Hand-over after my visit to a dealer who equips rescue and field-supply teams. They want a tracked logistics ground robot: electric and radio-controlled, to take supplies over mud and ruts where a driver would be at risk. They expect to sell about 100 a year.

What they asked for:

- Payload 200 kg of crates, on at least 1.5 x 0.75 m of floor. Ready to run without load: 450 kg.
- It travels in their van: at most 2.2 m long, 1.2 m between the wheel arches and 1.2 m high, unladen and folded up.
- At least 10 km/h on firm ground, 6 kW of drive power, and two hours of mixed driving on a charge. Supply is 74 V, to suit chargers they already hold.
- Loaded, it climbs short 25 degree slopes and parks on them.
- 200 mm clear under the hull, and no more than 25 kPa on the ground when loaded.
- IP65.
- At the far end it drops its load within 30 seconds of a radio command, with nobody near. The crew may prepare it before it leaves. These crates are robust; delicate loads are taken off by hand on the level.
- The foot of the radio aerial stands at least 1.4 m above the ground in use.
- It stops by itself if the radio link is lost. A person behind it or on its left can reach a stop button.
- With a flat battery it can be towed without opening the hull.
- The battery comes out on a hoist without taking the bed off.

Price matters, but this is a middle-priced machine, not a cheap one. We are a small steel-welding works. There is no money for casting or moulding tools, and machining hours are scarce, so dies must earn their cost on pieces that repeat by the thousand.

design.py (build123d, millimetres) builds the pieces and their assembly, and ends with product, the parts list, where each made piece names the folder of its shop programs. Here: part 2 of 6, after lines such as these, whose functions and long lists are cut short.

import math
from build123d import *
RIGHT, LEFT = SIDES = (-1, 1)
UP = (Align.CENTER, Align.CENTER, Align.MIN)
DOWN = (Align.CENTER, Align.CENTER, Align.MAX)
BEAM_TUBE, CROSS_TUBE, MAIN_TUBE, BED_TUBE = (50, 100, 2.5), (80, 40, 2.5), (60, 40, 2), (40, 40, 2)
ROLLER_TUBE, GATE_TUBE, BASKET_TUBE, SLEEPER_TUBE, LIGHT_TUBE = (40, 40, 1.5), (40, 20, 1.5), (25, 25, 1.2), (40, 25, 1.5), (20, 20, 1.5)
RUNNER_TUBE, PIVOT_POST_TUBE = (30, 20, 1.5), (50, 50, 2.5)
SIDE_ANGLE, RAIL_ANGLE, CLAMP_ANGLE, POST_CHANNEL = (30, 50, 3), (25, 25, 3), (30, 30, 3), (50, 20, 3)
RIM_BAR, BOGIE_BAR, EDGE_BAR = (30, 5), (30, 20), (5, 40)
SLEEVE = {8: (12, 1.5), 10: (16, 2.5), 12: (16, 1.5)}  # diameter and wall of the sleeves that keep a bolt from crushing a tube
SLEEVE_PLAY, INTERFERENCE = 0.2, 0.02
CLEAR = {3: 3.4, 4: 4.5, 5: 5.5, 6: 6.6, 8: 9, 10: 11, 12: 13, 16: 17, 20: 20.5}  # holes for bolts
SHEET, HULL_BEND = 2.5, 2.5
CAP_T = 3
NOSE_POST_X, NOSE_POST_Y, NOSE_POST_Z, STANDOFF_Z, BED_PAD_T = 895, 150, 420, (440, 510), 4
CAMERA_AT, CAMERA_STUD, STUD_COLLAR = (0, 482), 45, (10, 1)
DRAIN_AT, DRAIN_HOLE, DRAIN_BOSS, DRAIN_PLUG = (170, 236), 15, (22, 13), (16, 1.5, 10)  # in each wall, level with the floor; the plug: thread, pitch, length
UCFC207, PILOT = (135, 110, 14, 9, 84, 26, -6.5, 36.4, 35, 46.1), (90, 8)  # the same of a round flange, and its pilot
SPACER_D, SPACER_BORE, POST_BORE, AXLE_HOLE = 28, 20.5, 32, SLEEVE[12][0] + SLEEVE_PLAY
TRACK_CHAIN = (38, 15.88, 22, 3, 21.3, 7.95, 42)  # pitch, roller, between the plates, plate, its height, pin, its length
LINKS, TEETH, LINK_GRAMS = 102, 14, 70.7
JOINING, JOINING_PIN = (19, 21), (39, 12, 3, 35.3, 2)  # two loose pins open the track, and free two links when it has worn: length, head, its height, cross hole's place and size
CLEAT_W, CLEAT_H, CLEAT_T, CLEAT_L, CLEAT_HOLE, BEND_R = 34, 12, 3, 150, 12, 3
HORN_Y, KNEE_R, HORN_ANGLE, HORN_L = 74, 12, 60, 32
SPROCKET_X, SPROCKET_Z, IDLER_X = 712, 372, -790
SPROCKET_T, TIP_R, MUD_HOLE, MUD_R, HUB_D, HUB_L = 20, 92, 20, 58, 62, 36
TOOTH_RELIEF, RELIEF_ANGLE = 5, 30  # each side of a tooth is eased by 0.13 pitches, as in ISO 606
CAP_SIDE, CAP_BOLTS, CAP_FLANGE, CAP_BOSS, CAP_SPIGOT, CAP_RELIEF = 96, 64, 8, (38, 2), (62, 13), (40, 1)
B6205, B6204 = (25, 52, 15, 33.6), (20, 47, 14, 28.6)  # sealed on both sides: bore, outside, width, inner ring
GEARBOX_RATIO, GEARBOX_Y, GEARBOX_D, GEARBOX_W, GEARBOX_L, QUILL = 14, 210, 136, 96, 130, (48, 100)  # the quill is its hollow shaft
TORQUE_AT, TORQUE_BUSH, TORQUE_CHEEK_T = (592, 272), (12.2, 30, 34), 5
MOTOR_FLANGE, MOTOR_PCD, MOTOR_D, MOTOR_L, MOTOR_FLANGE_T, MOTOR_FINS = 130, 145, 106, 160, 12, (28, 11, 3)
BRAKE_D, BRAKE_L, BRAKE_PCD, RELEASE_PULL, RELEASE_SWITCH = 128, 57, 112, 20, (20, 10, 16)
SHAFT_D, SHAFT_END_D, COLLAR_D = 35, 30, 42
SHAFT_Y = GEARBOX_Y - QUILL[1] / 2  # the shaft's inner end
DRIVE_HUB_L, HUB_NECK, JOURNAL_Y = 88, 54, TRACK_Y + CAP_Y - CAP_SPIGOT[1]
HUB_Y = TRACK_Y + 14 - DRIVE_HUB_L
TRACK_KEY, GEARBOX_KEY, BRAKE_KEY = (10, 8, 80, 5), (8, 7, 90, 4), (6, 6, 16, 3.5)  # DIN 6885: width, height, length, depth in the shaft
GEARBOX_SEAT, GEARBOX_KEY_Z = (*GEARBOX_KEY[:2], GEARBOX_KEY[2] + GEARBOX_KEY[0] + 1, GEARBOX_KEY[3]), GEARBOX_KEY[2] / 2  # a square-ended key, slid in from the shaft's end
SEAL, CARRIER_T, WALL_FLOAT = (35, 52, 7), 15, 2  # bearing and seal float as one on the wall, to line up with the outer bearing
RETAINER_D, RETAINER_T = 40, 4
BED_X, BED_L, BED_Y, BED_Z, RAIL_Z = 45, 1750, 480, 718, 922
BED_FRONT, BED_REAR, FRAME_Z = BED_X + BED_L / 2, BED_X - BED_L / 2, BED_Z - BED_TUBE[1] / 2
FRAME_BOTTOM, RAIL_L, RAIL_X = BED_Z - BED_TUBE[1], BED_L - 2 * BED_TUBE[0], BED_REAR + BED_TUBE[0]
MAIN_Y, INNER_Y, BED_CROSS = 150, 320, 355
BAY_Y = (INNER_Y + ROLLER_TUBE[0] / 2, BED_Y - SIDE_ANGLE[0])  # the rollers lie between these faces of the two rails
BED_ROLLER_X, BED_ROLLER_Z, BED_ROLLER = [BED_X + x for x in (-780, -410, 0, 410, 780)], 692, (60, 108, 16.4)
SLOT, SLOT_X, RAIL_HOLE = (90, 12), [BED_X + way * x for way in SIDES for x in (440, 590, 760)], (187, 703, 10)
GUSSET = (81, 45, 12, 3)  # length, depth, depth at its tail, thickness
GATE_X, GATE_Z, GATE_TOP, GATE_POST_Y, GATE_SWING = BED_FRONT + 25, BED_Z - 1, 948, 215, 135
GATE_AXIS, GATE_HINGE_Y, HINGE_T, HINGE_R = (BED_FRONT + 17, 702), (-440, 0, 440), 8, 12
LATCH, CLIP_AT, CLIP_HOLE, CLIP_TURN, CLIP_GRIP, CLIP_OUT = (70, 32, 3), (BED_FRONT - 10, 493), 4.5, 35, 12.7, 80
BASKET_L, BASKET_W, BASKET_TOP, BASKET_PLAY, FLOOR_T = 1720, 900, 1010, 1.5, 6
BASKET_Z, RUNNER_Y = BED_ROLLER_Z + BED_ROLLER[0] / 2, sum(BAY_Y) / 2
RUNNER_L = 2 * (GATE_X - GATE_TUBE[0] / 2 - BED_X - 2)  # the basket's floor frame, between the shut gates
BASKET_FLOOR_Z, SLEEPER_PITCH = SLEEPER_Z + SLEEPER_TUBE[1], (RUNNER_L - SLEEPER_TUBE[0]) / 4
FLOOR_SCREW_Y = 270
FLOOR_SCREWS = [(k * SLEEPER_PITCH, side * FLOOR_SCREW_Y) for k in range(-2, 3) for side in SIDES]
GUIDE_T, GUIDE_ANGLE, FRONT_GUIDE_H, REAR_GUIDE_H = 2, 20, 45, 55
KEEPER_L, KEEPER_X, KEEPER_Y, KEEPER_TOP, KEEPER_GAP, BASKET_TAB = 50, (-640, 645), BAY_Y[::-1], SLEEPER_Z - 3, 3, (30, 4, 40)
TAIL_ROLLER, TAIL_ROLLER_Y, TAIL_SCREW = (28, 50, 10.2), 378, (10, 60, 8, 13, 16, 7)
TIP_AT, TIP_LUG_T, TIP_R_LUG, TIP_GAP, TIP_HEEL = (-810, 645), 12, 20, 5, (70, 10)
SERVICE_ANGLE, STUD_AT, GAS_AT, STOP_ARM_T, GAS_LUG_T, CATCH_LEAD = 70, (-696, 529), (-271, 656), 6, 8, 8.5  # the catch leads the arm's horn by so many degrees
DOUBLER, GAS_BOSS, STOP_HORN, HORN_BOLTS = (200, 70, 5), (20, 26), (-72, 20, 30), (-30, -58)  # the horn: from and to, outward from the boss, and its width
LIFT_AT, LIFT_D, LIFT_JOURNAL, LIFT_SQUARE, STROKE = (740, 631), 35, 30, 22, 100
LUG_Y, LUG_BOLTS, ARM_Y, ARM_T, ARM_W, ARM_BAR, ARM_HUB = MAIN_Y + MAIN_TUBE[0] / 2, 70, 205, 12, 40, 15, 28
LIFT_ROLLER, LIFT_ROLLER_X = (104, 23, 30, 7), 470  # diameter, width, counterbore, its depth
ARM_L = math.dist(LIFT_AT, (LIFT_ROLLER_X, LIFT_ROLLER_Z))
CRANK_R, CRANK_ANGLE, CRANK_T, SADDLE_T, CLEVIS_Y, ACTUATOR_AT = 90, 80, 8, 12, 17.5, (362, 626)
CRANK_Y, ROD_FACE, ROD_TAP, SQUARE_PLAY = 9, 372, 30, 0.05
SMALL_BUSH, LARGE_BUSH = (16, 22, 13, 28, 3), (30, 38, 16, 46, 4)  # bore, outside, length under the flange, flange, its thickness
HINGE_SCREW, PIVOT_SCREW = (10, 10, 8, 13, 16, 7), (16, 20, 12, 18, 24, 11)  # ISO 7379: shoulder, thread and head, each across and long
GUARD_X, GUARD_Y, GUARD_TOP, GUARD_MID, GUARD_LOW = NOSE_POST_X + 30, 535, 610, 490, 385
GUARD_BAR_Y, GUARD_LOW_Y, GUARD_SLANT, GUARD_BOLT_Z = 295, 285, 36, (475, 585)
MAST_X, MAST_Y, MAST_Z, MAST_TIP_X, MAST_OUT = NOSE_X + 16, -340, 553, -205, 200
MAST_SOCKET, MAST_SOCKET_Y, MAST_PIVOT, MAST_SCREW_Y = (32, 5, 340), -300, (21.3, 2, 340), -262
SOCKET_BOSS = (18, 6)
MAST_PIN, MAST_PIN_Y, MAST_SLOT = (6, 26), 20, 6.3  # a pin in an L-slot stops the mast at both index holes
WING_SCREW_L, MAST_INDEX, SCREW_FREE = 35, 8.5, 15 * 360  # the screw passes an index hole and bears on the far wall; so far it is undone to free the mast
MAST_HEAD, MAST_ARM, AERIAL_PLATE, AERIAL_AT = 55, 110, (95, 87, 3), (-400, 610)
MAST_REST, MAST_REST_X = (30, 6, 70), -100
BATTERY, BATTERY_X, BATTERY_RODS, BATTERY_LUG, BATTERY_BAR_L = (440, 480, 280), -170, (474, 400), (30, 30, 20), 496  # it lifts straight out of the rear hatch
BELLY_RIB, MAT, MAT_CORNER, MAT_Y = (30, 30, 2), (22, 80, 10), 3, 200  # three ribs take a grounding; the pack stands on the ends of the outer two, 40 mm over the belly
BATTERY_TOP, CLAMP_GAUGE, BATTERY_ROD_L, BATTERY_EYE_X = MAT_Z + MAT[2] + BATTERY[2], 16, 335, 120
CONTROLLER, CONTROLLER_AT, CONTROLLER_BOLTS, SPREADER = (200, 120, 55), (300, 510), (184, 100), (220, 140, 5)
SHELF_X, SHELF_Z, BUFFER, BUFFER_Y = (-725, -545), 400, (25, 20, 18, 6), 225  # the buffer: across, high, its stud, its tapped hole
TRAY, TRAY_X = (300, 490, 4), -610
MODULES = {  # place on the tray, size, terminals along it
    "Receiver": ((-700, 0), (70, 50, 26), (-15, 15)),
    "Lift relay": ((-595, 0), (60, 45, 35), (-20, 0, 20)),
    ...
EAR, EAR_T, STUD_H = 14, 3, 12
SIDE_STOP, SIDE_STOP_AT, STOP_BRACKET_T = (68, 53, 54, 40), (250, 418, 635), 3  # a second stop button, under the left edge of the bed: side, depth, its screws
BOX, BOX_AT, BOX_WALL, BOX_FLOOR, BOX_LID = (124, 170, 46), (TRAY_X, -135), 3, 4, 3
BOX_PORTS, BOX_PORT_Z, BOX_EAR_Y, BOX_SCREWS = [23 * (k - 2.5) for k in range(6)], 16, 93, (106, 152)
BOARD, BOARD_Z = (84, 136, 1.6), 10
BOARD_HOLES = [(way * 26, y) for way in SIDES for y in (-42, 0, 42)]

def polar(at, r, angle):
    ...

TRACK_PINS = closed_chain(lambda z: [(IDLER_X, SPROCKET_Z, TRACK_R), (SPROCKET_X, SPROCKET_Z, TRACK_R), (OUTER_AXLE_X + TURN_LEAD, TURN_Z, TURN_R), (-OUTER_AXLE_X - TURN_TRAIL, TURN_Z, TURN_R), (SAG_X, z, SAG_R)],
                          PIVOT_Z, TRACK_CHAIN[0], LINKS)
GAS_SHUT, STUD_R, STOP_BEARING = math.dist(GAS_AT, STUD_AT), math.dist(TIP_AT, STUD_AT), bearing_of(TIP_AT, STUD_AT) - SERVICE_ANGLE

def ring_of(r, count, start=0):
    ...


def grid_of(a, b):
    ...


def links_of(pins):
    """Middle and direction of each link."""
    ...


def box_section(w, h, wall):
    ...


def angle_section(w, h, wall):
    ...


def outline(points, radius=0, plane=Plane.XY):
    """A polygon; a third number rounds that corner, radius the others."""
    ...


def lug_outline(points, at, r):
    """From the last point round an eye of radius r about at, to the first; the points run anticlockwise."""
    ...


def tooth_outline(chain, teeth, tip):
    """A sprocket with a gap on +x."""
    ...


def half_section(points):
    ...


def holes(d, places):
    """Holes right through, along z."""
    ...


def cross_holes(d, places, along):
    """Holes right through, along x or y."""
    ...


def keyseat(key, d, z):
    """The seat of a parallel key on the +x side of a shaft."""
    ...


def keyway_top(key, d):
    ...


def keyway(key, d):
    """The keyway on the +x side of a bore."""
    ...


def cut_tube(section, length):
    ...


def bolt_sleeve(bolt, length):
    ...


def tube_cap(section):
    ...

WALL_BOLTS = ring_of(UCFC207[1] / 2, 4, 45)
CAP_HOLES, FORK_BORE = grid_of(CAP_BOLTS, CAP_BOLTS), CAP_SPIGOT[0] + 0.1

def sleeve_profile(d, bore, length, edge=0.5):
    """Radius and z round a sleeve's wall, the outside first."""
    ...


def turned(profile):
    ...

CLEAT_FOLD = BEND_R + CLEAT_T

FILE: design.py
CLEAT_WEB = CLEAT_W - 2 * CLEAT_FOLD


def channel(half, floor, top, r):
    """The corners of a U, from the top of one side to the top of the other."""
    return [(-half, top), (-half, floor, r), (half, floor, r), (half, top)]


CLEAT_SECTION = channel(CLEAT_W / 2, 0, CLEAT_H, CLEAT_FOLD) + channel(CLEAT_W / 2 - CLEAT_T, CLEAT_T, CLEAT_H, BEND_R)[::-1]


def make_plain_cleat():
    with BuildPart() as cleat:
        extrude(outline(CLEAT_SECTION, plane=Plane.XZ), CLEAT_L / 2, both=True)
        Hole(CLEAT_HOLE / 2)
    return cleat.part


def horned(section, horn):
    """A section along y, with a knee and a horn at each end."""
    knee = Axis((0, HORN_Y, -KNEE_R), (-1, 0, 0))
    with BuildPart() as bar:
        start = outline(section, plane=Plane.XZ.offset(-HORN_Y))
        extrude(start, HORN_Y, dir=(0, -1, 0))
        revolve(start, knee, HORN_ANGLE)
        extrude(start.rotate(knee, HORN_ANGLE), horn, dir=(0, *polar((0, 0), 1, -HORN_ANGLE)))
        mirror(about=Plane.XZ)
    return bar.part


def make_horned_cleat():
    """Its ends turn in beside the wheels, and its flanges run on round the knees."""
    with BuildPart() as cleat:
        add(horned(CLEAT_SECTION, HORN_L))
        Hole(CLEAT_HOLE / 2)
    return cleat.part


RELIEF_R = TIP_R - TOOTH_RELIEF / math.tan(math.radians(RELIEF_ANGLE))


def sprocket_blank():
    with BuildPart() as plate:
        extrude(tooth_outline(TRACK_CHAIN, TEETH, TIP_R), SPROCKET_T)
        Hole(HUB_D / 2 + 0.15)
        holes(MUD_HOLE, ring_of(MUD_R, TEETH // 2, 180 / TEETH))
    return plate.part


def make_sprocket_plate():
    edge, rise = polar((RELIEF_R, 0), 3 * TOOTH_RELIEF, RELIEF_ANGLE)
    with BuildPart() as plate:
        add(sprocket_blank())
        revolve(half_section([(0, 0), (RELIEF_R, 0), (edge, rise), (edge, SPROCKET_T - rise), (RELIEF_R, SPROCKET_T), (0, SPROCKET_T)]), Axis.Z, mode=Mode.INTERSECT)
    return plate.part


NECK_L, GRUB = DRIVE_HUB_L - HUB_L, 8
HUB_RIM, HUB_BORE = sleeve_profile(HUB_D, SHAFT_D, DRIVE_HUB_L, 1)
DRIVE_HUB = ([(HUB_NECK / 2 - 1, 0), (HUB_NECK / 2, 1), (HUB_NECK / 2, NECK_L), (HUB_D / 2, NECK_L + 4), *HUB_RIM[2:]], HUB_BORE)
HUB_GRUBS = [Rot(0, 0, turn) * Pos(tip + GRUB, 0, NECK_L / 2) * Rot(0, 90, 0) for turn, tip in ((0, SHAFT_D / 2 + TRACK_KEY[1] - TRACK_KEY[3]), (120, SHAFT_D / 2))]  # on the key, and on the shaft
SEAT_R, SEAT_L = (B6204[1] - INTERFERENCE) / 2, B6204[2]
IDLER_HUB = (sleeve_profile(HUB_D, 0, HUB_L, 1)[0], [(SEAT_R + 0.5, HUB_L), (SEAT_R, HUB_L - 0.5), (SEAT_R, HUB_L - SEAT_L), (20, HUB_L - SEAT_L), (20, SEAT_L), (SEAT_R, SEAT_L), (SEAT_R, 0.5), (SEAT_R + 0.5, 0)])


def make_drive_hub():
    with BuildPart() as hub:
        revolve(half_section(DRIVE_HUB[0] + DRIVE_HUB[1]), Axis.Z)
        keyway(TRACK_KEY, SHAFT_D)
        with Locations(*HUB_GRUBS):
            Cylinder(GRUB / 2, 2 * GRUB + 4, mode=Mode.SUBTRACT)
    return hub.part


def make_idler_hub():
    return turned(IDLER_HUB)


def stepped(steps, edge=1):
    """Radius and z along a shaft of (diameter, up to z) steps, with a lead-in on each step that rises."""
    points, z = [], 0
    for k, (d, to) in enumerate(steps):
        before, after = steps[k - 1][0] if k else 0, steps[k + 1][0] if k + 1 < len(steps) else 0
        points += [(d / 2 - edge, z), (d / 2, z + edge)] if d > before else [(d / 2, z)]
        points += [(d / 2, to - edge), (d / 2 - edge, to)] if d > after else [(d / 2, to)]
        z = to
    return points


SHAFT_L, END_TAP = JOURNAL_Y + B6205[2] - SHAFT_Y - 0.5, (10, 20, 26)  # thread, its depth, the drill's depth
DRIVE_SHAFT = stepped([(SHAFT_END_D - 0.02, QUILL[1] - 0.5), (SHAFT_D - 0.02, HUB_Y + DRIVE_HUB_L - SHAFT_Y - 0.5), (COLLAR_D, JOURNAL_Y - SHAFT_Y - 3.5), (32, JOURNAL_Y - SHAFT_Y - 0.5), (B6205[0] + INTERFERENCE / 2, SHAFT_L)])
SHAFT_KEYS = [(GEARBOX_SEAT, SHAFT_END_D, GEARBOX_KEY_Z), (TRACK_KEY, SHAFT_D, HUB_Y + DRIVE_HUB_L / 2 - SHAFT_Y - 0.5)]


def end_tap(place):
    """The tapped hole for an end retainer's bolt, into -z of place."""
    d, deep, drilled = END_TAP
    with Locations(place):
        Cylinder(d / 2, deep, align=DOWN, mode=Mode.SUBTRACT)
        Cylinder(8.5 / 2, drilled, align=DOWN, mode=Mode.SUBTRACT)


def make_drive_shaft():
    with BuildPart() as shaft:
        revolve(half_section([(0, 0), *DRIVE_SHAFT, (0, SHAFT_L)]), Axis.Z)
        for key, d, z in SHAFT_KEYS:
            keyseat(key, d, z)
        end_tap(Rot(180, 0, 0))
    return shaft.part


def make_retainer():
    with BuildPart() as disc:
        Cylinder(RETAINER_D / 2, RETAINER_T, align=UP)
        Hole(10.5 / 2)
    return disc.part


CAP_CORNER, CAP_SEAT, CAP_DEPTH = 5, B6205[1] + 0.01, B6205[2] + 1


def make_bearing_cap():
    """z = 0 lies on the fork; a 6205 floats in the spigot below, and the wall bearing locates the shaft."""
    with BuildPart() as cap:
        with BuildSketch():
            RectangleRounded(CAP_SIDE, CAP_SIDE, CAP_CORNER)
        extrude(amount=CAP_FLANGE)
        Cylinder(CAP_BOSS[0] / 2, CAP_FLANGE + CAP_BOSS[1], align=UP)
        Cylinder(CAP_SPIGOT[0] / 2, CAP_SPIGOT[1], align=DOWN)
        with Locations((0, 0, -CAP_SPIGOT[1])):
            Cylinder(CAP_SEAT / 2, CAP_DEPTH, align=UP, mode=Mode.SUBTRACT)
            Cylinder(CAP_RELIEF[0] / 2, CAP_DEPTH + CAP_RELIEF[1], align=UP, mode=Mode.SUBTRACT)
        chamfer(cap.faces().sort_by(Axis.Z)[0].edges(), 0.5)
        holes(CLEAR[10], CAP_HOLES)
    return cap.part


CARRIER_BORE, PILOT_SEAT, PILOT_DEPTH = 40, PILOT[0] + 0.04, PILOT[1] - SHEET + 0.5
SEAL_DEPTH = PILOT_DEPTH + SEAL[2] + 0.5


def make_seal_carrier():
    """Inside the hull wall. The seats of the flange bearing's pilot and of the shaft seal are bored together, so the seal is centred on the shaft."""
    with BuildPart() as carrier:
        Cylinder(UCFC207[0] / 2, CARRIER_T, align=UP)
        Hole(CARRIER_BORE / 2)
        for d, top, floor in ((PILOT_SEAT, 0, PILOT_DEPTH), (SEAL[1], PILOT_DEPTH, SEAL_DEPTH)):
            with Locations((0, 0, CARRIER_T - top)):
                Cylinder(d / 2, floor - top, align=DOWN, mode=Mode.SUBTRACT)
                Cone(d / 2, d / 2 + 0.5, 0.5, align=DOWN, mode=Mode.SUBTRACT)  # lead-in
        holes(12, WALL_BOLTS)
    return carrier.part


# Bed

BED_END_L = 2 * (BED_Y - GUSSET[3])
SIDE_CROSS_L, MID_CROSS_L = INNER_Y - BED_TUBE[0] / 2 - LUG_Y, 2 * MAIN_Y - MAIN_TUBE[0]
LUG_BOLT_X = [LIFT_AT[0] + way * LUG_BOLTS / 2 for way in SIDES]


def make_bed_end():
    return cut_tube(BED_TUBE, BED_END_L)


RAIL_AXLES = [(0, BED_ROLLER_Z - FRAME_Z, x - RAIL_X) for x in BED_ROLLER_X]


def make_roller_rail():
    with BuildPart() as rail:
        extrude(box_section(*ROLLER_TUBE), RAIL_L)
        cross_holes(AXLE_HOLE, RAIL_AXLES, "x")
    return rail.part


def make_edge_rail():
    """A flat bar under the side angle's toe, so that the rollers reach out to the bed's edge."""
    with BuildPart() as rail:
        Box(*EDGE_BAR, RAIL_L, align=UP)
        cross_holes(AXLE_HOLE, RAIL_AXLES, "x")
    return rail.part


BAY_W = BAY_Y[1] - BAY_Y[0]
BED_AXLE_L = BAY_W + ROLLER_TUBE[0] + EDGE_BAR[0] + 1  # proud of both rails, so that its bolt squeezes neither
BED_AXLE_Y = RUNNER_Y + (EDGE_BAR[0] - ROLLER_TUBE[0]) / 2


def make_bed_axle():
    return bolt_sleeve(12, BED_AXLE_L)


def by_boss(out, ahead):
    """A point of the bed, measured from where the hull's boss lies when the bed is swung up."""
    return polar(polar(TIP_AT, STUD_R + out, STOP_BEARING), ahead, STOP_BEARING + 90)


HORN_FACE, HORN_BACK = -GAS_BOSS[0] / 2, -GAS_BOSS[0] / 2 - STOP_HORN[2]
HORN_HOLES = [by_boss(out, (HORN_FACE + HORN_BACK) / 2) for out in HORN_BOLTS]


def make_stop_arm():
    """It hangs beside the hull, and swings past the boss."""
    edge, ear = HORN_FACE - 4, (BED_ROLLER_X[0] + 22, BED_ROLLER_X[0] + 80)
    with BuildPart() as arm:
        extrude(outline([(BED_REAR, FRAME_BOTTOM), (*by_boss(edge, HORN_BACK), 6), by_boss(edge, HORN_FACE), (*by_boss(edge - 4, 42), 6),
                         (ear[1], FRAME_BOTTOM), (ear[1], BED_Z - 4, 5), (ear[0], BED_Z - 4, 5), (ear[0], FRAME_BOTTOM, 5)]), STOP_ARM_T)
        holes(8, HORN_HOLES)
    return arm.part

def make_stop_horn():
    heel, tip, _ = STOP_HORN
    with BuildPart() as horn:
        extrude(outline([(*by_boss(heel, HORN_BACK), 6), (*by_boss(tip, HORN_BACK), 12), (*by_boss(tip, HORN_FACE), 4), (*by_boss(heel, HORN_FACE), 6)]), STOP_ARM_T)
        holes(CLEAR[8], HORN_HOLES)
    return horn.part


def make_gas_lug():
    """A saddle under the rear cross piece."""
    rear, front = (BED_X - BED_CROSS + way * BED_TUBE[0] / 2 for way in SIDES)
    x, z = GAS_AT
    with BuildPart() as lug:
        extrude(outline([(rear, BED_Z - 4), (rear - 12, BED_Z - 4, 5), (rear - 12, z + 8, 10), (x - 10, z - 22, 20), (x + 22, z - 22, 18), (x + 22, FRAME_BOTTOM), (front + 12, BED_Z - 4, 5), (front, BED_Z - 4),
                         (front, FRAME_BOTTOM), (rear, FRAME_BOTTOM)]), GAS_LUG_T)
        holes(GAS_BOSS[0] + 0.3, [GAS_AT])
    return lug.part


def make_main_rail():
    with BuildPart() as rail:
        extrude(box_section(*MAIN_TUBE), RAIL_L)
        with BuildSketch(Plane((0, MAIN_TUBE[1] / 2, 0), x_dir=(0, 0, 1), z_dir=(0, 1, 0))):
            with Locations(*[(x - RAIL_X, 0) for x in SLOT_X]):
                SlotOverall(*SLOT)
        extrude(amount=-MAIN_TUBE[2], mode=Mode.SUBTRACT)
        cross_holes(SLEEVE[10][0] + SLEEVE_PLAY, [(0, 0, x - RAIL_X) for x in LUG_BOLT_X], "x")
        cross_holes(RAIL_HOLE[2], [(0, RAIL_HOLE[1] - FRAME_Z, RAIL_HOLE[0] - RAIL_X)], "x")
    return rail.part


def make_rail_sleeve():
    return bolt_sleeve(10, MAIN_TUBE[0])


def make_side_cross_piece():
    return cut_tube(BED_TUBE, SIDE_CROSS_L)


def make_middle_cross_piece():
    return cut_tube(BED_TUBE, MID_CROSS_L)


def make_side_angle():
    with BuildPart() as angle:
        extrude(angle_section(*SIDE_ANGLE), BED_L)
    return angle.part


BED_POST_L, POST_NOTCH = RAIL_Z - RAIL_ANGLE[2] - BED_Z, (POST_CHANNEL[0] - 2 * POST_CHANNEL[2], SIDE_ANGLE[1], 5)  # the notch: width, length, corners


def make_bed_post():
    """Its web ends on the side angle's edge, and its flanges run on down."""
    w, h, wall = POST_CHANNEL
    with BuildPart() as post:
        with BuildSketch():
            Rectangle(w, h, align=(Align.CENTER, Align.MIN))
            with Locations((0, wall)):
                Rectangle(w - 2 * wall, h, align=(Align.CENTER, Align.MIN), mode=Mode.SUBTRACT)
        extrude(amount=BED_POST_L)
        with BuildSketch(Plane.XZ):
            RectangleRounded(POST_NOTCH[0], 2 * POST_NOTCH[1], POST_NOTCH[2])
        extrude(amount=-wall, mode=Mode.SUBTRACT)
    return post.part


RAIL_Y = BED_Y - RAIL_ANGLE[2]
RAIL_CLIPS = [(CLIP_AT[1] - RAIL_Y, 0, z) for z in (BED_FRONT - CLIP_AT[0], CLIP_AT[0] - BED_REAR)]


def make_top_rail():
    with BuildPart() as rail:
        extrude(angle_section(*RAIL_ANGLE), BED_L)
        cross_holes(CLIP_HOLE, RAIL_CLIPS, "y")
    return rail.part


def make_gusset():
    length, deep, tail, t = GUSSET
    with BuildPart() as gusset:
        extrude(outline([(-length, 0), (-length, -tail, 2), (-15, -deep, 2), (0, -deep, 2), (0, 0)]), t)
    return gusset.part


HINGE_OUT, HINGE_UP = GATE_AXIS[0] - BED_FRONT, GATE_Z - GATE_AXIS[1]


def end_lug(bore):
    with BuildPart() as lug:
        extrude(lug_outline([(-HINGE_OUT, HINGE_R), (-HINGE_OUT, -HINGE_R - 6)], (0, 0), HINGE_R), HINGE_T)
        Hole(bore / 2)
    return lug.part


def make_hinge_lug():
    return end_lug(HINGE_SCREW[2])


def make_roller_lug():
    return end_lug(TAIL_ROLLER[2])


TAIL_ROLLER_PROFILE = sleeve_profile(TAIL_ROLLER[0], TAIL_ROLLER[2], TAIL_ROLLER[1])


def make_tail_roller():
    """On the rear gate's axis: the basket tips over these two, clear of the gate."""
    return turned(TAIL_ROLLER_PROFILE)


GUIDE_Y, GUIDE_Z = BASKET_W / 2 + BASKET_PLAY, BED_Z + SIDE_ANGLE[2]
GUIDE_LEG = (BED_Y - SIDE_ANGLE[2] - GUIDE_Y - GUIDE_T * math.cos(math.radians(GUIDE_ANGLE))) / math.sin(math.radians(GUIDE_ANGLE))


def guide(height):
    """A shallow V, its ridge on z toward the basket, that leads it in from either end."""
    x, y = polar((0, 0), GUIDE_LEG, GUIDE_ANGLE)
    back_x, back_y = polar((x, y), GUIDE_T, GUIDE_ANGLE + 90)
    with BuildPart() as vee:
        extrude(outline([(-x, y), (0, 0, 2 * GUIDE_T), (x, y), (back_x, back_y), (0, GUIDE_T / math.cos(math.radians(GUIDE_ANGLE)), GUIDE_T), (-back_x, back_y)]), height, dir=(0, 0, 1))
    return vee.part


def make_rear_guide():
    return guide(REAR_GUIDE_H)


def make_front_guide():
    return guide(FRONT_GUIDE_H)


def make_basket_keeper():
    with BuildPart() as keeper:
        extrude(angle_section(*CLAMP_ANGLE), KEEPER_L)
    return keeper.part


STOP_SCREWS = grid_of(SIDE_STOP[2], SIDE_STOP[3])


def make_stop_stay():
    """Between the left pair of rails; the stop button's bracket hangs from it."""
    return cut_tube(ROLLER_TUBE, BAY_W)


def make_stop_bracket():
    half, top = SIDE_STOP[0] / 2 + 2, FRAME_BOTTOM - SIDE_STOP_AT[2]
    with BuildPart() as bracket:
        extrude(outline([(-half, -half, 6), (half, -half, 6), (half, top), (-half, top)]), STOP_BRACKET_T)
        holes(CLEAR[4], STOP_SCREWS)
    return bracket.part


def make_gate_lug():
    """Its heel meets the bed's end when the gate hangs clear of the basket's way."""
    heel = polar((0, 0), HINGE_OUT, 180 + GATE_SWING)
    with BuildPart() as lug:
        extrude(outline([(-HINGE_R, HINGE_UP), (-HINGE_R, -HINGE_R, 10), (*heel, 3), (*polar(heel, 16, GATE_SWING - 90), 2), (26, HINGE_UP)]), HINGE_T)
        Hole((HINGE_SCREW[0] + 0.5) / 2)
    return lug.part


# A gate's bottom rail and end posts are deep tube. Its top rail and inner bars are light tube, flush with its outer face
GATE_SILL, GATE_BAR_X = GATE_Z + GATE_TUBE[1], GATE_X + (GATE_TUBE[0] - LIGHT_TUBE[0]) / 2
GATE_POST_L, GATE_RAIL_L = GATE_TOP - CAP_T - GATE_SILL, 2 * (BED_Y - CAP_T)
GATE_BAR_L, GATE_TOP_L = GATE_POST_L - LIGHT_TUBE[1], 2 * (BED_Y - GATE_TUBE[1])


def make_gate_rail():
    return cut_tube(GATE_TUBE, GATE_RAIL_L)


def make_gate_post():
    return cut_tube(GATE_TUBE, GATE_POST_L)


def make_gate_top_rail():
    return cut_tube(LIGHT_TUBE, GATE_TOP_L)


def make_gate_bar():
    return cut_tube(LIGHT_TUBE, GATE_BAR_L)


def make_gate_cap():
    return tube_cap(GATE_TUBE)


def make_latch_tab():
    """About its hole. The tongue lies on the bed's top rail, and the notch takes the gate's end post."""
    length, width, t = LATCH
    edge, post, front = RAIL_Y + RAIL_ANGLE[0] - CLIP_AT[1], BED_Y - CLIP_AT[1], GATE_X + GATE_TUBE[0] / 2 - CLIP_AT[0]
    back = front - GATE_TUBE[0]
    with BuildPart() as tab:
        extrude(outline([(front - length, edge - width), (back, edge - width, 0), (back, post, 0), (front, post, 0), (front, edge), (front - length, edge)], 3), t)
        Hole(CLIP_HOLE / 2)
    return tab.part


BED_ROLLER_PROFILE = sleeve_profile(BED_ROLLER[0], BED_ROLLER[2], BED_ROLLER[1], 1)


def make_bed_roller():
    return turned(BED_ROLLER_PROFILE)


def make_tip_lug():
    """A tongue behind the post, with a heel along the main rail."""
    x, (length, deep) = TIP_AT[0], TIP_HEEL
    with BuildPart() as lug:
        extrude(lug_outline([(x + TIP_R_LUG, FRAME_BOTTOM - 2 * deep), (x + length, FRAME_BOTTOM - deep / 2), (x + length, FRAME_BOTTOM), (x - TIP_R_LUG, FRAME_BOTTOM)], TIP_AT, TIP_R_LUG), TIP_LUG_T)
        holes(SMALL_BUSH[1], [TIP_AT])
    return lug.part


def make_actuator_lug():
    """A saddle on three walls of the middle cross piece. Its underside follows the actuator's gear case, and its front edge clears the motor"""
    rear, front = (BED_X + BED_CROSS + way * BED_TUBE[0] / 2 for way in SIDES)
    x, z = ACTUATOR_AT
    with BuildPart() as lug:
        extrude(outline([(rear - 20, BED_Z - 4, 5), (x - 22, FRAME_BOTTOM, 10), (x - 17, z - 16, 14), (x + 13, z - 16, 14), (x + 13, z + 10), (x + 11, z + 35, 6), (front + 10, FRAME_BOTTOM - 3, 8),
                         (front + 10, BED_Z - 4, 5), (front, BED_Z - 4), (front, FRAME_BOTTOM), (rear, FRAME_BOTTOM), (rear, BED_Z - 4)]), SADDLE_T)
        holes(12.3, [ACTUATOR_AT])
    return lug.part


def make_lift_lug():
    x, half = LIFT_AT[0], LUG_BOLTS / 2 + 17
    with BuildPart() as lug:
        extrude(lug_outline([(x + half, FRAME_BOTTOM), (x + half, BED_Z - 3), (x - half, BED_Z - 3), (x - half, FRAME_BOTTOM)], LIFT_AT, 31), TIP_LUG_T)
        holes(LARGE_BUSH[1], [LIFT_AT])
        holes(CLEAR[10], [(x, FRAME_Z) for x in LUG_BOLT_X])
    return lug.part


LIFT_HALF, LIFT_SHOULDER = ARM_Y + ARM_T - 0.5, LUG_Y - LARGE_BUSH[4] - 0.5
LIFT_SHAFT = stepped([(LIFT_JOURNAL - 0.06, LIFT_HALF - LIFT_SHOULDER), (LIFT_D, LIFT_HALF + LIFT_SHOULDER), (LIFT_JOURNAL - 0.06, 2 * LIFT_HALF)])
SQUARE_L = LIFT_HALF - ARM_Y


def make_lift_shaft():
    with BuildPart() as shaft:
        revolve(half_section([(0, 0), *LIFT_SHAFT, (0, 2 * LIFT_HALF)]), Axis.Z)
        for end in (Rot(180, 0, 0), Pos(0, 0, 2 * LIFT_HALF)):
            with BuildSketch(Plane(end)):
                Circle(LIFT_D / 2)
                Rectangle(LIFT_SQUARE, LIFT_SQUARE, mode=Mode.SUBTRACT)
            extrude(amount=-SQUARE_L, mode=Mode.SUBTRACT)
            end_tap(end)
    return shaft.part


def make_lift_crank():
    with BuildPart() as crank:
        with BuildSketch():
            add(lug_outline([(0, 30), (0, -30)], (CRANK_R, 0), 15))
            Circle(30)
        extrude(amount=CRANK_T)
        Hole(LIFT_D / 2 + 0.15)
        holes(12.3, [(CRANK_R, 0)])
    return crank.part


def lift_arm(square):
    """Two parallel bars, joined at the hub and behind the roller."""
    start, end = ARM_HUB, ARM_L - ARM_HUB
    with BuildPart() as arm:
        with BuildSketch():
            with Locations((ARM_L / 2, 0)):
                SlotCenterToCenter(ARM_L, ARM_W)
            Circle(ARM_HUB)
            RectangleRounded(square, square, 1, mode=Mode.SUBTRACT)
            with Locations(((start + end) / 2, 0)):
                SlotOverall(end - start, ARM_W - 2 * ARM_BAR, mode=Mode.SUBTRACT)
        extrude(amount=ARM_T)
        holes(12, [(ARM_L, 0)])
    return arm.part


def make_lift_arm():
    return lift_arm(LIFT_SQUARE + SQUARE_PLAY)


LIFT_ROLLER_PROFILE = (sleeve_profile(LIFT_ROLLER[0], 0, LIFT_ROLLER[1], 2)[0], [(LIFT_ROLLER[2] / 2, LIFT_ROLLER[1]), (LIFT_ROLLER[2] / 2, LIFT_ROLLER[1] - LIFT_ROLLER[3]), (SMALL_BUSH[1] / 2, LIFT_ROLLER[1] - LIFT_ROLLER[3]), (SMALL_BUSH[1] / 2, 0.5), (SMALL_BUSH[1] / 2 + 0.5, 0)])


def make_lift_roller():
    return turned(LIFT_ROLLER_PROFILE)


# Basket

BASKET_SIDE_L, BASKET_BAR_L, BASKET_POST_L = BASKET_L - 2 * BASKET_TUBE[0], BASKET_W - 2 * CAP_T, BASKET_TOP - BASKET_FLOOR_Z - BASKET_TUBE[1]
SLEEPER_L, SPINE_L, FLOOR_PILOT = BASKET_W - 2 * BASKET_TUBE[0], SLEEPER_PITCH - SLEEPER_TUBE[0], 3.3
SLEEPER_PILOTS = [(0, SLEEPER_TUBE[1] / 2, SLEEPER_L / 2 + side * FLOOR_SCREW_Y) for side in SIDES]
BASKET_TAB_Z = KEEPER_TOP - CLAMP_ANGLE[2] - KEEPER_GAP - BASKET_TAB[1] / 2


def make_basket_sleeper():
    with BuildPart() as sleeper:
        extrude(box_section(*SLEEPER_TUBE), SLEEPER_L)
        with Locations(*[Location(at, (-90, 0, 0)) for at in SLEEPER_PILOTS]):
            Hole(FLOOR_PILOT / 2, 2 * SLEEPER_TUBE[2])
    return sleeper.part


def make_basket_cross_bar():
    return cut_tube(BASKET_TUBE, BASKET_BAR_L)


def make_basket_cap():
    return tube_cap(BASKET_TUBE)


def make_basket_runner():
    """Unbroken from end to end, on the rollers."""
    return cut_tube(RUNNER_TUBE, RUNNER_L)


def make_basket_sill():
    """Carries the posts, and runs between the guides."""
    return cut_tube(BASKET_TUBE, RUNNER_L)


def make_basket_spine():
    return cut_tube(BASKET_TUBE, SPINE_L)


def make_basket_tab():
    with BuildPart() as tab:
        Box(*BASKET_TAB, align=UP)
    return tab.part


def make_basket_post():
    return cut_tube(BASKET_TUBE, BASKET_POST_L)


def make_basket_rail():
    return cut_tube(BASKET_TUBE, BASKET_SIDE_L)


def make_basket_floor():
    with BuildPart() as floor:
        with BuildSketch():
            RectangleRounded(RUNNER_L, SLEEPER_L - 10, 5)
        extrude(amount=FLOOR_T)
        holes(4.5, FLOOR_SCREWS)
    return floor.part


# Guard

BAR, GUARD_END = LIGHT_TUBE[0], GUARD_Y - CAP_T
GUARD_WING_L, GUARD_SHORT_L, GUARD_LONG_L = GUARD_END - NOSE_POST_Y - BAR / 2, GUARD_TOP - GUARD_MID - BAR, GUARD_TOP - GUARD_LOW - BAR
BRACE_L = (GUARD_MID - BAR / 2 - GUARD_LOW) / math.sin(math.radians(GUARD_SLANT))


def make_guard_top():
    return cut_tube(LIGHT_TUBE, 2 * GUARD_END)


def make_guard_cap():
    return tube_cap(LIGHT_TUBE)


def make_guard_bottom():
    return cut_tube(LIGHT_TUBE, 2 * GUARD_LOW_Y)


def make_guard_wing():
    return cut_tube(LIGHT_TUBE, GUARD_WING_L)


def make_guard_bar():
    return cut_tube(LIGHT_TUBE, GUARD_SHORT_L)


GUARD_BOLTS = [(0, 0, z - GUARD_LOW - BAR / 2) for z in GUARD_BOLT_Z]


def make_guard_upright():
    with BuildPart() as upright:
        extrude(box_section(*LIGHT_TUBE), GUARD_LONG_L)
        cross_holes(SLEEVE[8][0] + SLEEVE_PLAY, GUARD_BOLTS, "x")
    return upright.part


def make_guard_sleeve():
    return bolt_sleeve(8, BAR)


def make_guard_brace():
    with BuildPart() as brace:
        extrude(box_section(*LIGHT_TUBE), BRACE_L + BAR, both=True)
        split(bisect_by=Plane.XY.rotated((0, -GUARD_SLANT, 0)), keep=Keep.TOP)
        split(bisect_by=Plane(Location((0, 0, BRACE_L), (0, 90 - GUARD_SLANT, 0))), keep=Keep.BOTTOM)
    return brace.part


# Mast

MAST_L = MAST_X - MAST_TIP_X - BAR
MAST_HEAD_Y, SLOT_CORNER = MAST_SOCKET_Y - 5, MAST_PIN_Y - MAST_OUT - MAST_SOCKET_Y


def make_mast_socket():
    d, wall, length = MAST_SOCKET
    with BuildPart() as socket:
        Cylinder(d / 2, length, align=UP)
        Hole(d / 2 - wall)
        with Locations(Location((-d / 2, 0, MAST_SCREW_Y - MAST_SOCKET_Y), (0, -90, 0))):
            Hole(8 / 2, d / 2)
        with BuildSketch(Plane((MAST_SLOT / 2, 0, SLOT_CORNER), x_dir=(0, 0, 1), z_dir=(-1, 0, 0))) as l_slot:
            with Locations((MAST_OUT / 2, 0)):
                SlotCenterToCenter(MAST_OUT, MAST_SLOT)
            with Locations((0, -d / 2)):
                SlotCenterToCenter(d, MAST_SLOT, rotation=90)
        extrude(l_slot.sketch, d, mode=Mode.SUBTRACT)
    return socket.part


def make_socket_boss():
    with BuildPart() as boss:
        Cylinder(SOCKET_BOSS[0] / 2, SOCKET_BOSS[1], align=UP)
        Hole(8 / 2)
    return boss.part


INDEX_HOLES = [(way, MAST_SCREW_Y - MAST_HEAD_Y + out) for way, out in (((-1, 0), 0), ((0, 1), MAST_OUT))]  # stowed, raised


def make_mast_pivot():
    d, wall, length = MAST_PIVOT
    with BuildPart() as pivot:
        Cylinder(d / 2, length, align=UP)
        Hole(d / 2 - wall)
        for (x, y), z in INDEX_HOLES:
            with Locations(Plane((x * d / 2, y * d / 2, z), z_dir=(x, y, 0))):
                Hole(MAST_INDEX / 2, d / 2)
        cross_holes(MAST_PIN[0], [(0, 0, MAST_PIN_Y - MAST_HEAD_Y)], "x")
    return pivot.part


def make_mast_head():
    return cut_tube(LIGHT_TUBE, MAST_HEAD)


def make_mast_bar():
    return cut_tube(LIGHT_TUBE, MAST_L)


def make_mast_arm():
    return cut_tube(LIGHT_TUBE, MAST_ARM)


def make_aerial_plate():
    """About the aerial's hole."""
    w, h, t = AERIAL_PLATE
    left, foot = MAST_Y + BAR / 2 - MAST_ARM - AERIAL_AT[0], MAST_Z + BAR / 2 - AERIAL_AT[1]
    with BuildPart() as plate:
        extrude(outline([(left, foot), (left + w, foot), (left + w, foot + h, 3), (left, foot + h, 3)]), t)
        Hole(CLEAR[20] / 2)
    return plate.part


def make_mast_rest():
    with BuildPart() as rest:
        Box(*MAST_REST, align=UP)
    return rest.part


# Mounts and boxes of the electrics

def make_battery_mat():
    with BuildPart() as mat:
        with BuildSketch():
            RectangleRounded(*MAT[:2], MAT_CORNER)
        extrude(amount=MAT[2])
    return mat.part


BATTERY_BAR_HOLES = [(CLAMP_GAUGE, 0, (BATTERY_BAR_L + end * BATTERY_RODS[0]) / 2) for end in SIDES]


def make_battery_bar():
    with BuildPart() as bar:
        extrude(angle_section(*CLAMP_ANGLE), BATTERY_BAR_L)
        cross_holes(CLEAR[8], BATTERY_BAR_HOLES, "y")
    return bar.part


def make_spreader():
    with BuildPart() as plate:
        with BuildSketch():
            RectangleRounded(*SPREADER[:2], 5)
        extrude(amount=SPREADER[2])
        holes(STUD_COLLAR[0] + 1, grid_of(*CONTROLLER_BOLTS))
    return plate.part


TRAY_SCREWS = [(x + way * (size[0] + EAR) / 2, y) for (x, y), size, _ in MODULES.values() for way in SIDES] + [(BOX_AT[0], BOX_AT[1] + way * BOX_EAR_Y) for way in SIDES]
BUFFER_AT = [(x, side * BUFFER_Y) for x in SHELF_X for side in SIDES]


def make_tray():
    with BuildPart() as tray:
        with BuildSketch():
            with Locations((TRAY_X, 0)):
                RectangleRounded(*TRAY[:2], 8)
        extrude(amount=TRAY[2])
        holes(CLEAR[6], BUFFER_AT)
        holes(5, TRAY_SCREWS)
    return tray.part


BOX_GLANDS = [(way, y) for way in SIDES for y in BOX_PORTS]


def make_control_box():
    length, width, height = BOX
    with BuildPart() as box:
        with BuildSketch():
            RectangleRounded(length, width, 8)
        extrude(amount=height)
        with BuildSketch(Plane.XY.offset(BOX_FLOOR)):
            RectangleRounded(length - 2 * BOX_WALL, width - 2 * BOX_WALL, 5)
            with Locations(*grid_of(BOX_SCREWS[0] + 4, BOX_SCREWS[1] + 4)):
                RectangleRounded(14, 14, 4, mode=Mode.SUBTRACT)  # corner posts
        extrude(amount=height, mode=Mode.SUBTRACT)
        with BuildSketch():
            RectangleRounded(30, 2 * BOX_EAR_Y + EAR, 6)
        extrude(amount=EAR_T)
        with Locations(*BOARD_HOLES):
            Cylinder(4, BOARD_Z, align=UP)
        with Locations(*[(x, y, BOARD_Z) for x, y in BOARD_HOLES]):
            Hole(2.3 / 2, BOARD_Z - 1.5)
        with Locations(*[(x, y, height) for x, y in grid_of(*BOX_SCREWS)]):
            Hole(2.3 / 2, 12)
        holes(CLEAR[5], [(0, way * BOX_EAR_Y) for way in SIDES])
        cross_holes(12.3, [(0, y, BOX_PORT_Z) for y in BOX_PORTS], "x")
    return box.part


def make_control_box_lid():
    length, width, _ = BOX
    with BuildPart() as lid:
        with BuildSketch():
            RectangleRounded(length, width, 8)
        extrude(amount=BOX_LID)
        holes(CLEAR[3], grid_of(*BOX_SCREWS))
    return lid.part


def make_control_board():
    with BuildPart() as board:
        Box(*BOARD, align=UP)
        holes(3.2, BOARD_HOLES)
    return board.part


# Bought parts

HEXAGON = {4: (7, 2.8, 3.2, 5), 6: (10, 4, 5.2, 7), 8: (13, 5.3, 6.8, 9.2), 10: (16, 6.4, 8.4, 11.4), 12: (18, 7.5, 10.8, 14.4), 16: (24, 10, 14.8, 19.6), 20: (30, 12.5, 18, 24)}  # across flats, head, nut, lock nut
THIN_NUT = {8: 4, 12: 6, 16: 8}
PITCH = {4: 0.7, 5: 0.8, 6: 1, 8: 1.25, 10: 1.5, 12: 1.75, 16: 2, 20: 2.5}
WASHER = {8: (8.4, 16, 1.6), 10: (10.5, 20, 2), 12: (13, 24, 2.5)}


def hexagon(across, height):
    with BuildSketch() as flats:
        RegularPolygon(across / 2, 6, major_radius=False)
    extrude(flats.sketch, height)


def make_hex_bolt(d, length, thread=None):
    with BuildPart() as bolt:
        hexagon(*HEXAGON[d][:2])
        Cylinder(d / 2, length, align=DOWN)
        if thread:  # a plain shank above the thread
            Cylinder(d, length - thread, align=DOWN, mode=Mode.SUBTRACT)
            Cylinder(d / 2 - 0.05, length - thread, align=DOWN)
    return bolt.part


def make_nut(d, locking=True):
    across, _, plain, tall = HEXAGON[d]
    with BuildPart() as nut:
        hexagon(across, plain)
        if locking:
            Cylinder(0.45 * across, tall, align=UP)
        Hole(d / 2)
    return nut.part


def make_thin_nut(d):
    with BuildPart() as nut:
        hexagon(HEXAGON[d][0], THIN_NUT[d])
        Hole(d / 2)
    return nut.part


def make_screw(d, length, head, height, domed=False):
    with BuildPart() as screw:
        Cylinder(head / 2, height, align=UP)
        if domed:
            chamfer(screw.edges().sort_by(Axis.Z)[-1], 0.55 * height)
        Cylinder(d / 2, length, align=DOWN)
        with BuildSketch(Plane.XY.offset(height)):
            RegularPolygon(0.33 * d, 6, major_radius=False)
        extrude(amount=-height / 2, mode=Mode.SUBTRACT)
    return screw.part


def make_countersunk_screw(d, length, head):
    with BuildPart() as screw:
        Cone(d / 2, head / 2, (head - d) / 2, align=DOWN)
        Cylinder(d / 2, length, align=DOWN)
        with BuildSketch():
            RegularPolygon(0.3 * d, 6, major_radius=False)
        extrude(amount=-0.4 * d, mode=Mode.SUBTRACT)
    return screw.part


def make_drain_plug():
    d, _, length = DRAIN_PLUG
    with BuildPart() as plug:
        Cylinder(d / 2, length, align=DOWN)
        with BuildSketch():
            RegularPolygon(d / 4, 6, major_radius=False)
        extrude(amount=-length / 2, mode=Mode.SUBTRACT)
    return plug.part


def make_shoulder_screw(d, shoulder, thread, length, head, height):
    with BuildPart() as screw:
        add(make_screw(thread, shoulder + length, head, height))
        Cylinder(d / 2 - 0.02, shoulder, align=DOWN)
    return screw.part


def make_ring(bore, d, height):
    with BuildPart() as ring:
        Cylinder(d / 2, height, align=UP)
        Hole(bore / 2)
    return ring.part


def ball_row(size, play=0):
    bore, d, width, _ = size
    with Locations((0, 0, width / 2)):
        Torus((bore + d) / 4, 0.15 * (d - bore) + play, mode=Mode.SUBTRACT if play else Mode.ADD)


def make_outer_ring(size):
    """With its balls, drawn as one row."""
    with BuildPart() as ring:
        add(make_ring(size[3] + 0.1, *size[1:3]))
        ball_row(size)
    return ring.part


def make_inner_ring(size):
    with BuildPart() as ring:
        add(make_ring(size[0], size[3], size[2]))
        ball_row(size, 0.05)
    return ring.part


def make_rod(d, length):
    with BuildPart() as rod:
        Cylinder(d / 2, length, align=DOWN)
    return rod.part


def make_weld_stud(length):
    with BuildPart() as stud:
        Cylinder(STUD_COLLAR[0] / 2, STUD_COLLAR[1], align=UP)
        Cylinder(6 / 2, length, align=UP)
    return stud.part


def make_spring_pin():
    d, length = MAST_PIN
    with BuildPart() as pin:
        Cylinder(d / 2 + 0.02, length, align=DOWN)
        Hole(0.3 * d)
        Box(d, 0.6, length, align=(Align.MIN, Align.CENTER, Align.MAX), mode=Mode.SUBTRACT)
    return pin.part


def make_key(key, square=False):
    """Its underside lies on x = 0, its length along z."""
    with BuildPart() as bar:
        with BuildSketch(Plane((0, 0, 0), x_dir=(0, 0, 1), z_dir=(1, 0, 0))):
            (Rectangle if square else SlotOverall)(key[2], key[0])
        extrude(amount=key[1])
    return bar.part


def make_bush(bore, d, length, flange, thick):
    with BuildPart() as bush:
        Cylinder(d / 2 + 0.02, length, align=DOWN)  # r7, for an H7 seat
        Cylinder(flange / 2, thick, align=UP)
        Hole(bore / 2 + 0.01)
    return bush.part


def make_eye_bolt():
    with BuildPart() as bolt:
        Cylinder(4, 13, align=DOWN)
        Cylinder(10, 2.7, align=UP)
        with Locations((0, 0, 2.7)):
            Cone(9.8, 2.2, 3.3, align=UP)
        with Locations(Location((0, 0, 18), (90, 0, 0))):
            Torus(14, 4)
    return bolt.part


def make_wing_screw():
    with BuildPart() as screw:
        extrude(outline([(-7, 0), (7, 0), (18, 10, 3), (15, 19, 3), (0, 7), (-15, 19, 3), (-18, 10, 3)], plane=Plane.XZ), 1.5, both=True)
        Cylinder(7, 8, align=UP)
        Cylinder(4, WING_SCREW_L, align=DOWN)
    return screw.part


def make_r_clip():
    """The straight leg lies on x; the wavy leg springs round the edges of rail and tab."""
    wire, length, grip, loop, bend, y = 4, 115, CLIP_GRIP, 11, 14, 20
    x = math.sqrt((grip + bend) ** 2 - y ** 2)
    back = -x - math.sqrt((bend + loop) ** 2 - (y - loop) ** 2)
    near, over, tip = loop / (loop + bend), grip / (grip + bend), length + back - loop - wire / 2
    with BuildPart() as clip:
        with BuildLine() as path:
            Line((tip, 0), (back, 0))
            eye = TangentArc((back, 0), (back - near * (x + back), loop + near * (y - loop)), tangent=(-1, 0))
            neck = TangentArc(eye @ 1, (-over * x, over * y), tangent=eye % 1)
            hump = TangentArc(neck @ 1, (over * x, over * y), tangent=neck % 1)
            TangentArc(hump @ 1, polar((x, y), bend, -40), tangent=hump % 1)
        with BuildSketch(Plane((tip, 0, 0), z_dir=(-1, 0, 0))):
            Circle(wire / 2)
        sweep(path=path.line)
    return clip.part


def make_flange_unit(size, pilot=None):
    side, bolts, hole, flange, hub, high, start, _, _, ring = size
    with BuildPart() as housing:
        with BuildSketch():
            Circle(side / 2) if pilot else RectangleRounded(side, side, (side - bolts) / 2)
        extrude(amount=flange)
        fillet(housing.edges().group_by(Axis.Z)[-1], 1 if pilot else 1.5)
        if pilot:
            Cylinder(pilot[0] / 2, pilot[1], align=DOWN)
        with Locations((0, 0, flange)):
            Cone(hub / 2 - 0.5, 0.46 * hub, high - flange, align=UP)
        with Locations(Location((0, 0, (flange + high) / 2 + 1), (0, 90, 0))):
            Cylinder(3, hub / 2 + 8, align=UP)  # grease nipple
        with Locations((0, 0, high)):
            Cylinder(0.38 * hub, 2, align=DOWN, mode=Mode.SUBTRACT)
        with Locations((0, 0, start + 3)):
            Cylinder(0.38 * hub, high, align=DOWN, mode=Mode.SUBTRACT)
        Hole(ring / 2 + 0.05)
        holes(hole, ring_of(bolts / 2, 4, 45) if pilot else grid_of(bolts, bolts))
    return housing.part


GRUBS = [Rot(0, 0, turn) * Pos(SHAFT_D / 2 + GRUB, 0, UCFC207[7] - 5) * Rot(0, 90, 0) for turn in (120, 240)]

def make_flange_unit_ring(size, grubs=()):
    start, end, bore, d = size[6:]
    with BuildPart() as ring:
        with Locations((0, 0, start)):
            Cylinder(d / 2, end - start, align=UP)
        Hole(bore / 2 + 0.01)
        for place in grubs:
            with Locations(place):
                Hole(GRUB / 2, GRUB + 2)
    return ring.part


def make_grub_screw():
    with BuildPart() as screw:
        Cylinder(GRUB / 2, GRUB, align=DOWN)
        with BuildSketch():
            RegularPolygon(GRUB / 4, 6, major_radius=False)
        extrude(amount=-GRUB / 2, mode=Mode.SUBTRACT)
    return screw.part


def make_shaft_seal():
    """The closed side lies on z = 0."""
    r, outer, w = SEAL[0] / 2, SEAL[1] / 2 + 0.1, SEAL[2]
    with BuildPart() as seal:
        revolve(half_section([(r + 1.5, 0), (outer, 0), (outer, w), (outer - 2, w), (outer - 2, 2), (r + 2.5, 2), (r + 2.5, w - 0.5), (r + 1.5, w - 0.5), (r, 5), (r + 1.4, 2), (r, 0.6)]), Axis.Z)
    return seal.part


def rim_radius(wheel):
    return 0.46 * wheel[0]


def make_wheel_centre(wheel):
    _, tread, hub, _, seat, ribs = wheel
    rim, boss, edge = rim_radius(wheel), seat / 2 + 5, (hub - tread) / 2
    with BuildPart() as centre:
        half = [(seat / 2 + 0.05, 0), (boss, 0), (boss + 1, hub / 2 - 3), (rim - 6, hub / 2 - 3), (rim - 4, edge), (rim, edge)]
        revolve(half_section(half + [(r, hub - z) for r, z in reversed(half)]), Axis.Z)
        with BuildPart(mode=Mode.PRIVATE) as rib:
            extrude(half_section([(boss - 1, 3), (rim - 3, edge + 3), (rim - 3, hub - edge - 3), (boss - 1, hub - 3)]), 2, both=True)
        with PolarLocations(0, ribs):
            add(rib.part)
    return centre.part


def make_wheel_tread(wheel):
    r, rim, edge = wheel[0] / 2, rim_radius(wheel), (wheel[2] - wheel[1]) / 2
    with BuildPart() as tread:
        revolve(half_section([(rim, edge), (r, edge, 3), (r, edge + wheel[1], 3), (rim, edge + wheel[1])]), Axis.Z)
    return tread.part


def make_wheel_bearings(wheel):
    _, _, hub, bore, seat, _ = wheel
    ring, wide = 0.7 * bore, 0.3 * seat
    half = [(bore / 2 + 0.03, 0), (ring, 0), (ring, 1), (seat / 2, 1), (seat / 2, wide), (ring, wide)]
    with BuildPart() as bearings:
        revolve(half_section(half + [(r, hub - z) for r, z in reversed(half)]), Axis.Z)
    return bearings.part


CHAIN_HALF = TRACK_CHAIN[2] / 2 + 2 * TRACK_CHAIN[3] + 0.1  # to the face of an outer plate


def make_chain(links):
    """These links of the track's chain."""
    pitch, roller, between, plate, height, pin, length = TRACK_CHAIN
    with BuildPart() as inner:
        with BuildSketch(Plane.XY.offset(between / 2)):
            SlotCenterToCenter(pitch, height)
        extrude(amount=plate)
        mirror(about=Plane.XY)
        with GridLocations(pitch, 0, 2, 1):
            Cylinder(roller / 2, between)
            Hole(pin / 2 + 0.04)

    def outer_link(*pinned):
        """At the end that isn't pinned, a loose pin goes through."""
        with BuildPart() as outer:
            with BuildSketch(Plane.XY.offset(CHAIN_HALF)):
                SlotCenterToCenter(pitch, height)
                with Locations(*[(end * pitch / 2, 0) for end in SIDES]):
                    Circle(pin / 2 + 0.04, mode=Mode.SUBTRACT)
                with Locations(*[(end * pitch / 2, 0) for end in pinned]):
                    Circle(pin)
            extrude(amount=-plate)
            mirror(about=Plane.XY)
            with Locations(*[(end * pitch / 2, 0) for end in pinned]):
                Cylinder(pin / 2, length)
        return outer.part

    kinds = (inner.part, outer_link(-1, 1), outer_link(1))
    return Part(Compound([kinds[2 if k in JOINING else k % 2].solid().moved(Location((*at, 0), (0, 0, way))) for k, (at, way) in enumerate(links_of(TRACK_PINS)) if k in links]).wrapped)


def make_joining_pin():
    length, head, height, cross_at, cross = JOINING_PIN
    with BuildPart() as pin:
        Cylinder(TRACK_CHAIN[5] / 2, length, align=DOWN)
        chamfer(pin.edges().sort_by(Axis.Z)[0], 0.5)
        Cylinder(head / 2, height, align=UP)
        cross_holes(cross, [(0, 0, -cross_at)], "y")
    return pin.part


def make_split_pin():
    """Its eye stands on z = 0, and its legs are opened beyond an 8 mm pin. Both legs are drawn in one round shank"""
    wire, through, leg, spread = 1.75, 8.4, 7, 60
    with BuildPart() as pin:
        Cylinder(wire / 2, through + wire / 2, align=DOWN)
        with Locations(Location((0, 0, wire - 0.2), (90, 0, 0))):
            Cylinder(wire, 0.8 * wire)
            Cylinder(wire / 2, wire, mode=Mode.SUBTRACT)
        with Locations(*[Location((0, 0, -through - 0.3), (0, way * spread, 0)) for way in SIDES]):
            Box(0.4 * wire, 0.8 * wire, leg, align=DOWN)
    return pin.part


# The drive unit's parts share one origin, on the sprocket shaft: the shaft lies along y, the motor toward -z, and -x is up
MOTOR_TAIL = -GEARBOX_L - MOTOR_L
MOTOR_SCREWS, BRAKE_SCREWS = ring_of(MOTOR_PCD / 2, 4, 45), ring_of(BRAKE_PCD / 2, 3)
BRAKE_HUB_Z, INPUT_KEY_Z, MOTOR_SHAFT_END, TERMINAL_BOX = MOTOR_TAIL - 19, 25 - GEARBOX_L, 45 - GEARBOX_L, (-80, -GEARBOX_L - 70)
MOTOR_TERMINALS = [Location((TERMINAL_BOX[0] - 6, 0, TERMINAL_BOX[1] + z), (0, -90, 0)) for z in (27, 9, -9, -27)]  # Hall sensors, then the phases
BRAKE_TERMINAL, BRAKE_RELEASE = (Location((x, 0, MOTOR_TAIL - BRAKE_L - 6), (180, 0, 0)) for x in (-35, 35))
BRAKE_SWITCH = Location((35, 16, MOTOR_TAIL - BRAKE_L), (180, 0, 0))
TORQUE_EYE, INPUT_D, CROWN_R = (SPROCKET_Z - TORQUE_AT[1], TORQUE_AT[0] - SPROCKET_X), 43, 56
INPUT_BEARING = (52, 8)


def make_gearbox_housing():
    r, (eye_x, eye_z), eye = GEARBOX_D / 2, TORQUE_EYE, TORQUE_BUSH[1] / 2 + 6
    with BuildPart() as housing:
        Cylinder(r, GEARBOX_W, rotation=(90, 0, 0))
        fillet(housing.edges().filter_by(GeomType.CIRCLE), 6)
        Cylinder(GEARBOX_W / 2 - 8, GEARBOX_L, align=DOWN)
        with BuildSketch(Plane.XY.offset(-GEARBOX_L)):
            RectangleRounded(MOTOR_FLANGE, MOTOR_FLANGE, 13)
        extrude(amount=15)
        with BuildSketch(Plane.XZ):  # torque arm
            add(lug_outline([(CROWN_R, 0), (0, -CROWN_R)], TORQUE_EYE, eye))
        extrude(amount=TORQUE_BUSH[2] / 2 - 3, both=True)
        Cylinder(CROWN_R + 2, GEARBOX_W - 20, rotation=(90, 0, 0), mode=Mode.SUBTRACT)
        Cylinder(INPUT_D / 2 + 0.05, GEARBOX_L, align=DOWN, mode=Mode.SUBTRACT)
        with Locations((0, 0, -GEARBOX_L)):
            Cylinder(35, 6, align=UP, mode=Mode.SUBTRACT)
            Cylinder(INPUT_BEARING[0] / 2 + 0.05, 7 + INPUT_BEARING[1] + 0.1, align=UP, mode=Mode.SUBTRACT)
        with Locations(*[(x, y, -GEARBOX_L) for x, y in MOTOR_SCREWS]):
            Cylinder(8 / 2, 15, align=UP, mode=Mode.SUBTRACT)
        cross_holes(QUILL[0] + 0.1, [(0, 0, 0)], "y")
        cross_holes(TORQUE_BUSH[1], [(eye_x, 0, eye_z)], "y")
    return housing.part


def make_gearbox_output():
    """The hollow shaft with its crown wheel, along z."""
    with BuildPart() as output:
        Cylinder(QUILL[0] / 2, QUILL[1])
        with Locations((0, 0, INPUT_D / 2 + 0.5)):
            Cylinder(CROWN_R, GEARBOX_W / 2 - INPUT_D / 2 - 10.6, align=UP)
        Hole(SHAFT_END_D / 2)
        keyway(GEARBOX_KEY, SHAFT_END_D)
    return output.part


def make_gearbox_input():
    """The first stage, its bearing and the pinion, drawn as one keyed shaft."""
    with BuildPart() as pinion:
        with Locations((0, 0, 7 - GEARBOX_L)):
            Cylinder(INPUT_D / 2, GEARBOX_L - 7 - QUILL[0] / 2 - 6, align=UP)
            Cylinder(INPUT_BEARING[0] / 2, INPUT_BEARING[1], align=UP)
        with Locations((0, 0, MOTOR_SHAFT_END + 0.1)):
            Cylinder(11, GEARBOX_L, align=DOWN, mode=Mode.SUBTRACT)
            Box(keyway_top(BRAKE_KEY, 22), BRAKE_KEY[0], GEARBOX_L, align=(Align.MIN, Align.CENTER, Align.MAX), mode=Mode.SUBTRACT)
    return pinion.part


def make_motor_stator():
    face = -GEARBOX_L
    with BuildPart() as stator:
        with BuildSketch(Plane.XY.offset(face)):
            RectangleRounded(MOTOR_FLANGE, MOTOR_FLANGE, 13)
        extrude(amount=-MOTOR_FLANGE_T)
        with Locations((0, 0, face)):
            Cylinder(MOTOR_D / 2, MOTOR_L, align=DOWN)
            Cylinder(34.95, 3.5, align=UP)
            with PolarLocations(MOTOR_D / 2 + MOTOR_FINS[1] / 2 - 0.5, MOTOR_FINS[0]):
                Box(MOTOR_FINS[1] + 1, MOTOR_FINS[2], MOTOR_L, align=DOWN)
        with Locations((0, 0, MOTOR_TAIL)):
            Cylinder(MOTOR_FLANGE / 2, 20, align=UP)
        with Locations((TERMINAL_BOX[0], 0, TERMINAL_BOX[1])):
            Box(35, 50, 76, align=(Align.MIN, Align.CENTER, Align.CENTER))
        with Locations(*MOTOR_TERMINALS):
            Cylinder(7, 8, align=DOWN)
        with Locations((0, 0, face - MOTOR_L / 2)):
            Cylinder(35.5, MOTOR_L - 40, mode=Mode.SUBTRACT)
        Cylinder(11.05, 2 * (GEARBOX_L + 30), mode=Mode.SUBTRACT)
        with Locations((0, 0, face)):
            Hole(10.05)
            holes(CLEAR[8], MOTOR_SCREWS)
        with Locations(*[(x, y, MOTOR_TAIL) for x, y in BRAKE_SCREWS]):
            Cylinder(6 / 2, 16, align=UP, mode=Mode.SUBTRACT)
    return stator.part


def make_motor_rotor():
    front, back = -GEARBOX_L - 20.2, MOTOR_TAIL + 20.2
    with BuildPart() as rotor:
        revolve(half_section([(0, MOTOR_SHAFT_END), (11, MOTOR_SHAFT_END), (11, front), (35, front), (35, back), (10, back), (10, BRAKE_HUB_Z - 12), (0, BRAKE_HUB_Z - 12)]), Axis.Z)
        keyseat(BRAKE_KEY, 20, BRAKE_HUB_Z)
        keyseat(BRAKE_KEY, 22, INPUT_KEY_Z)
    return rotor.part
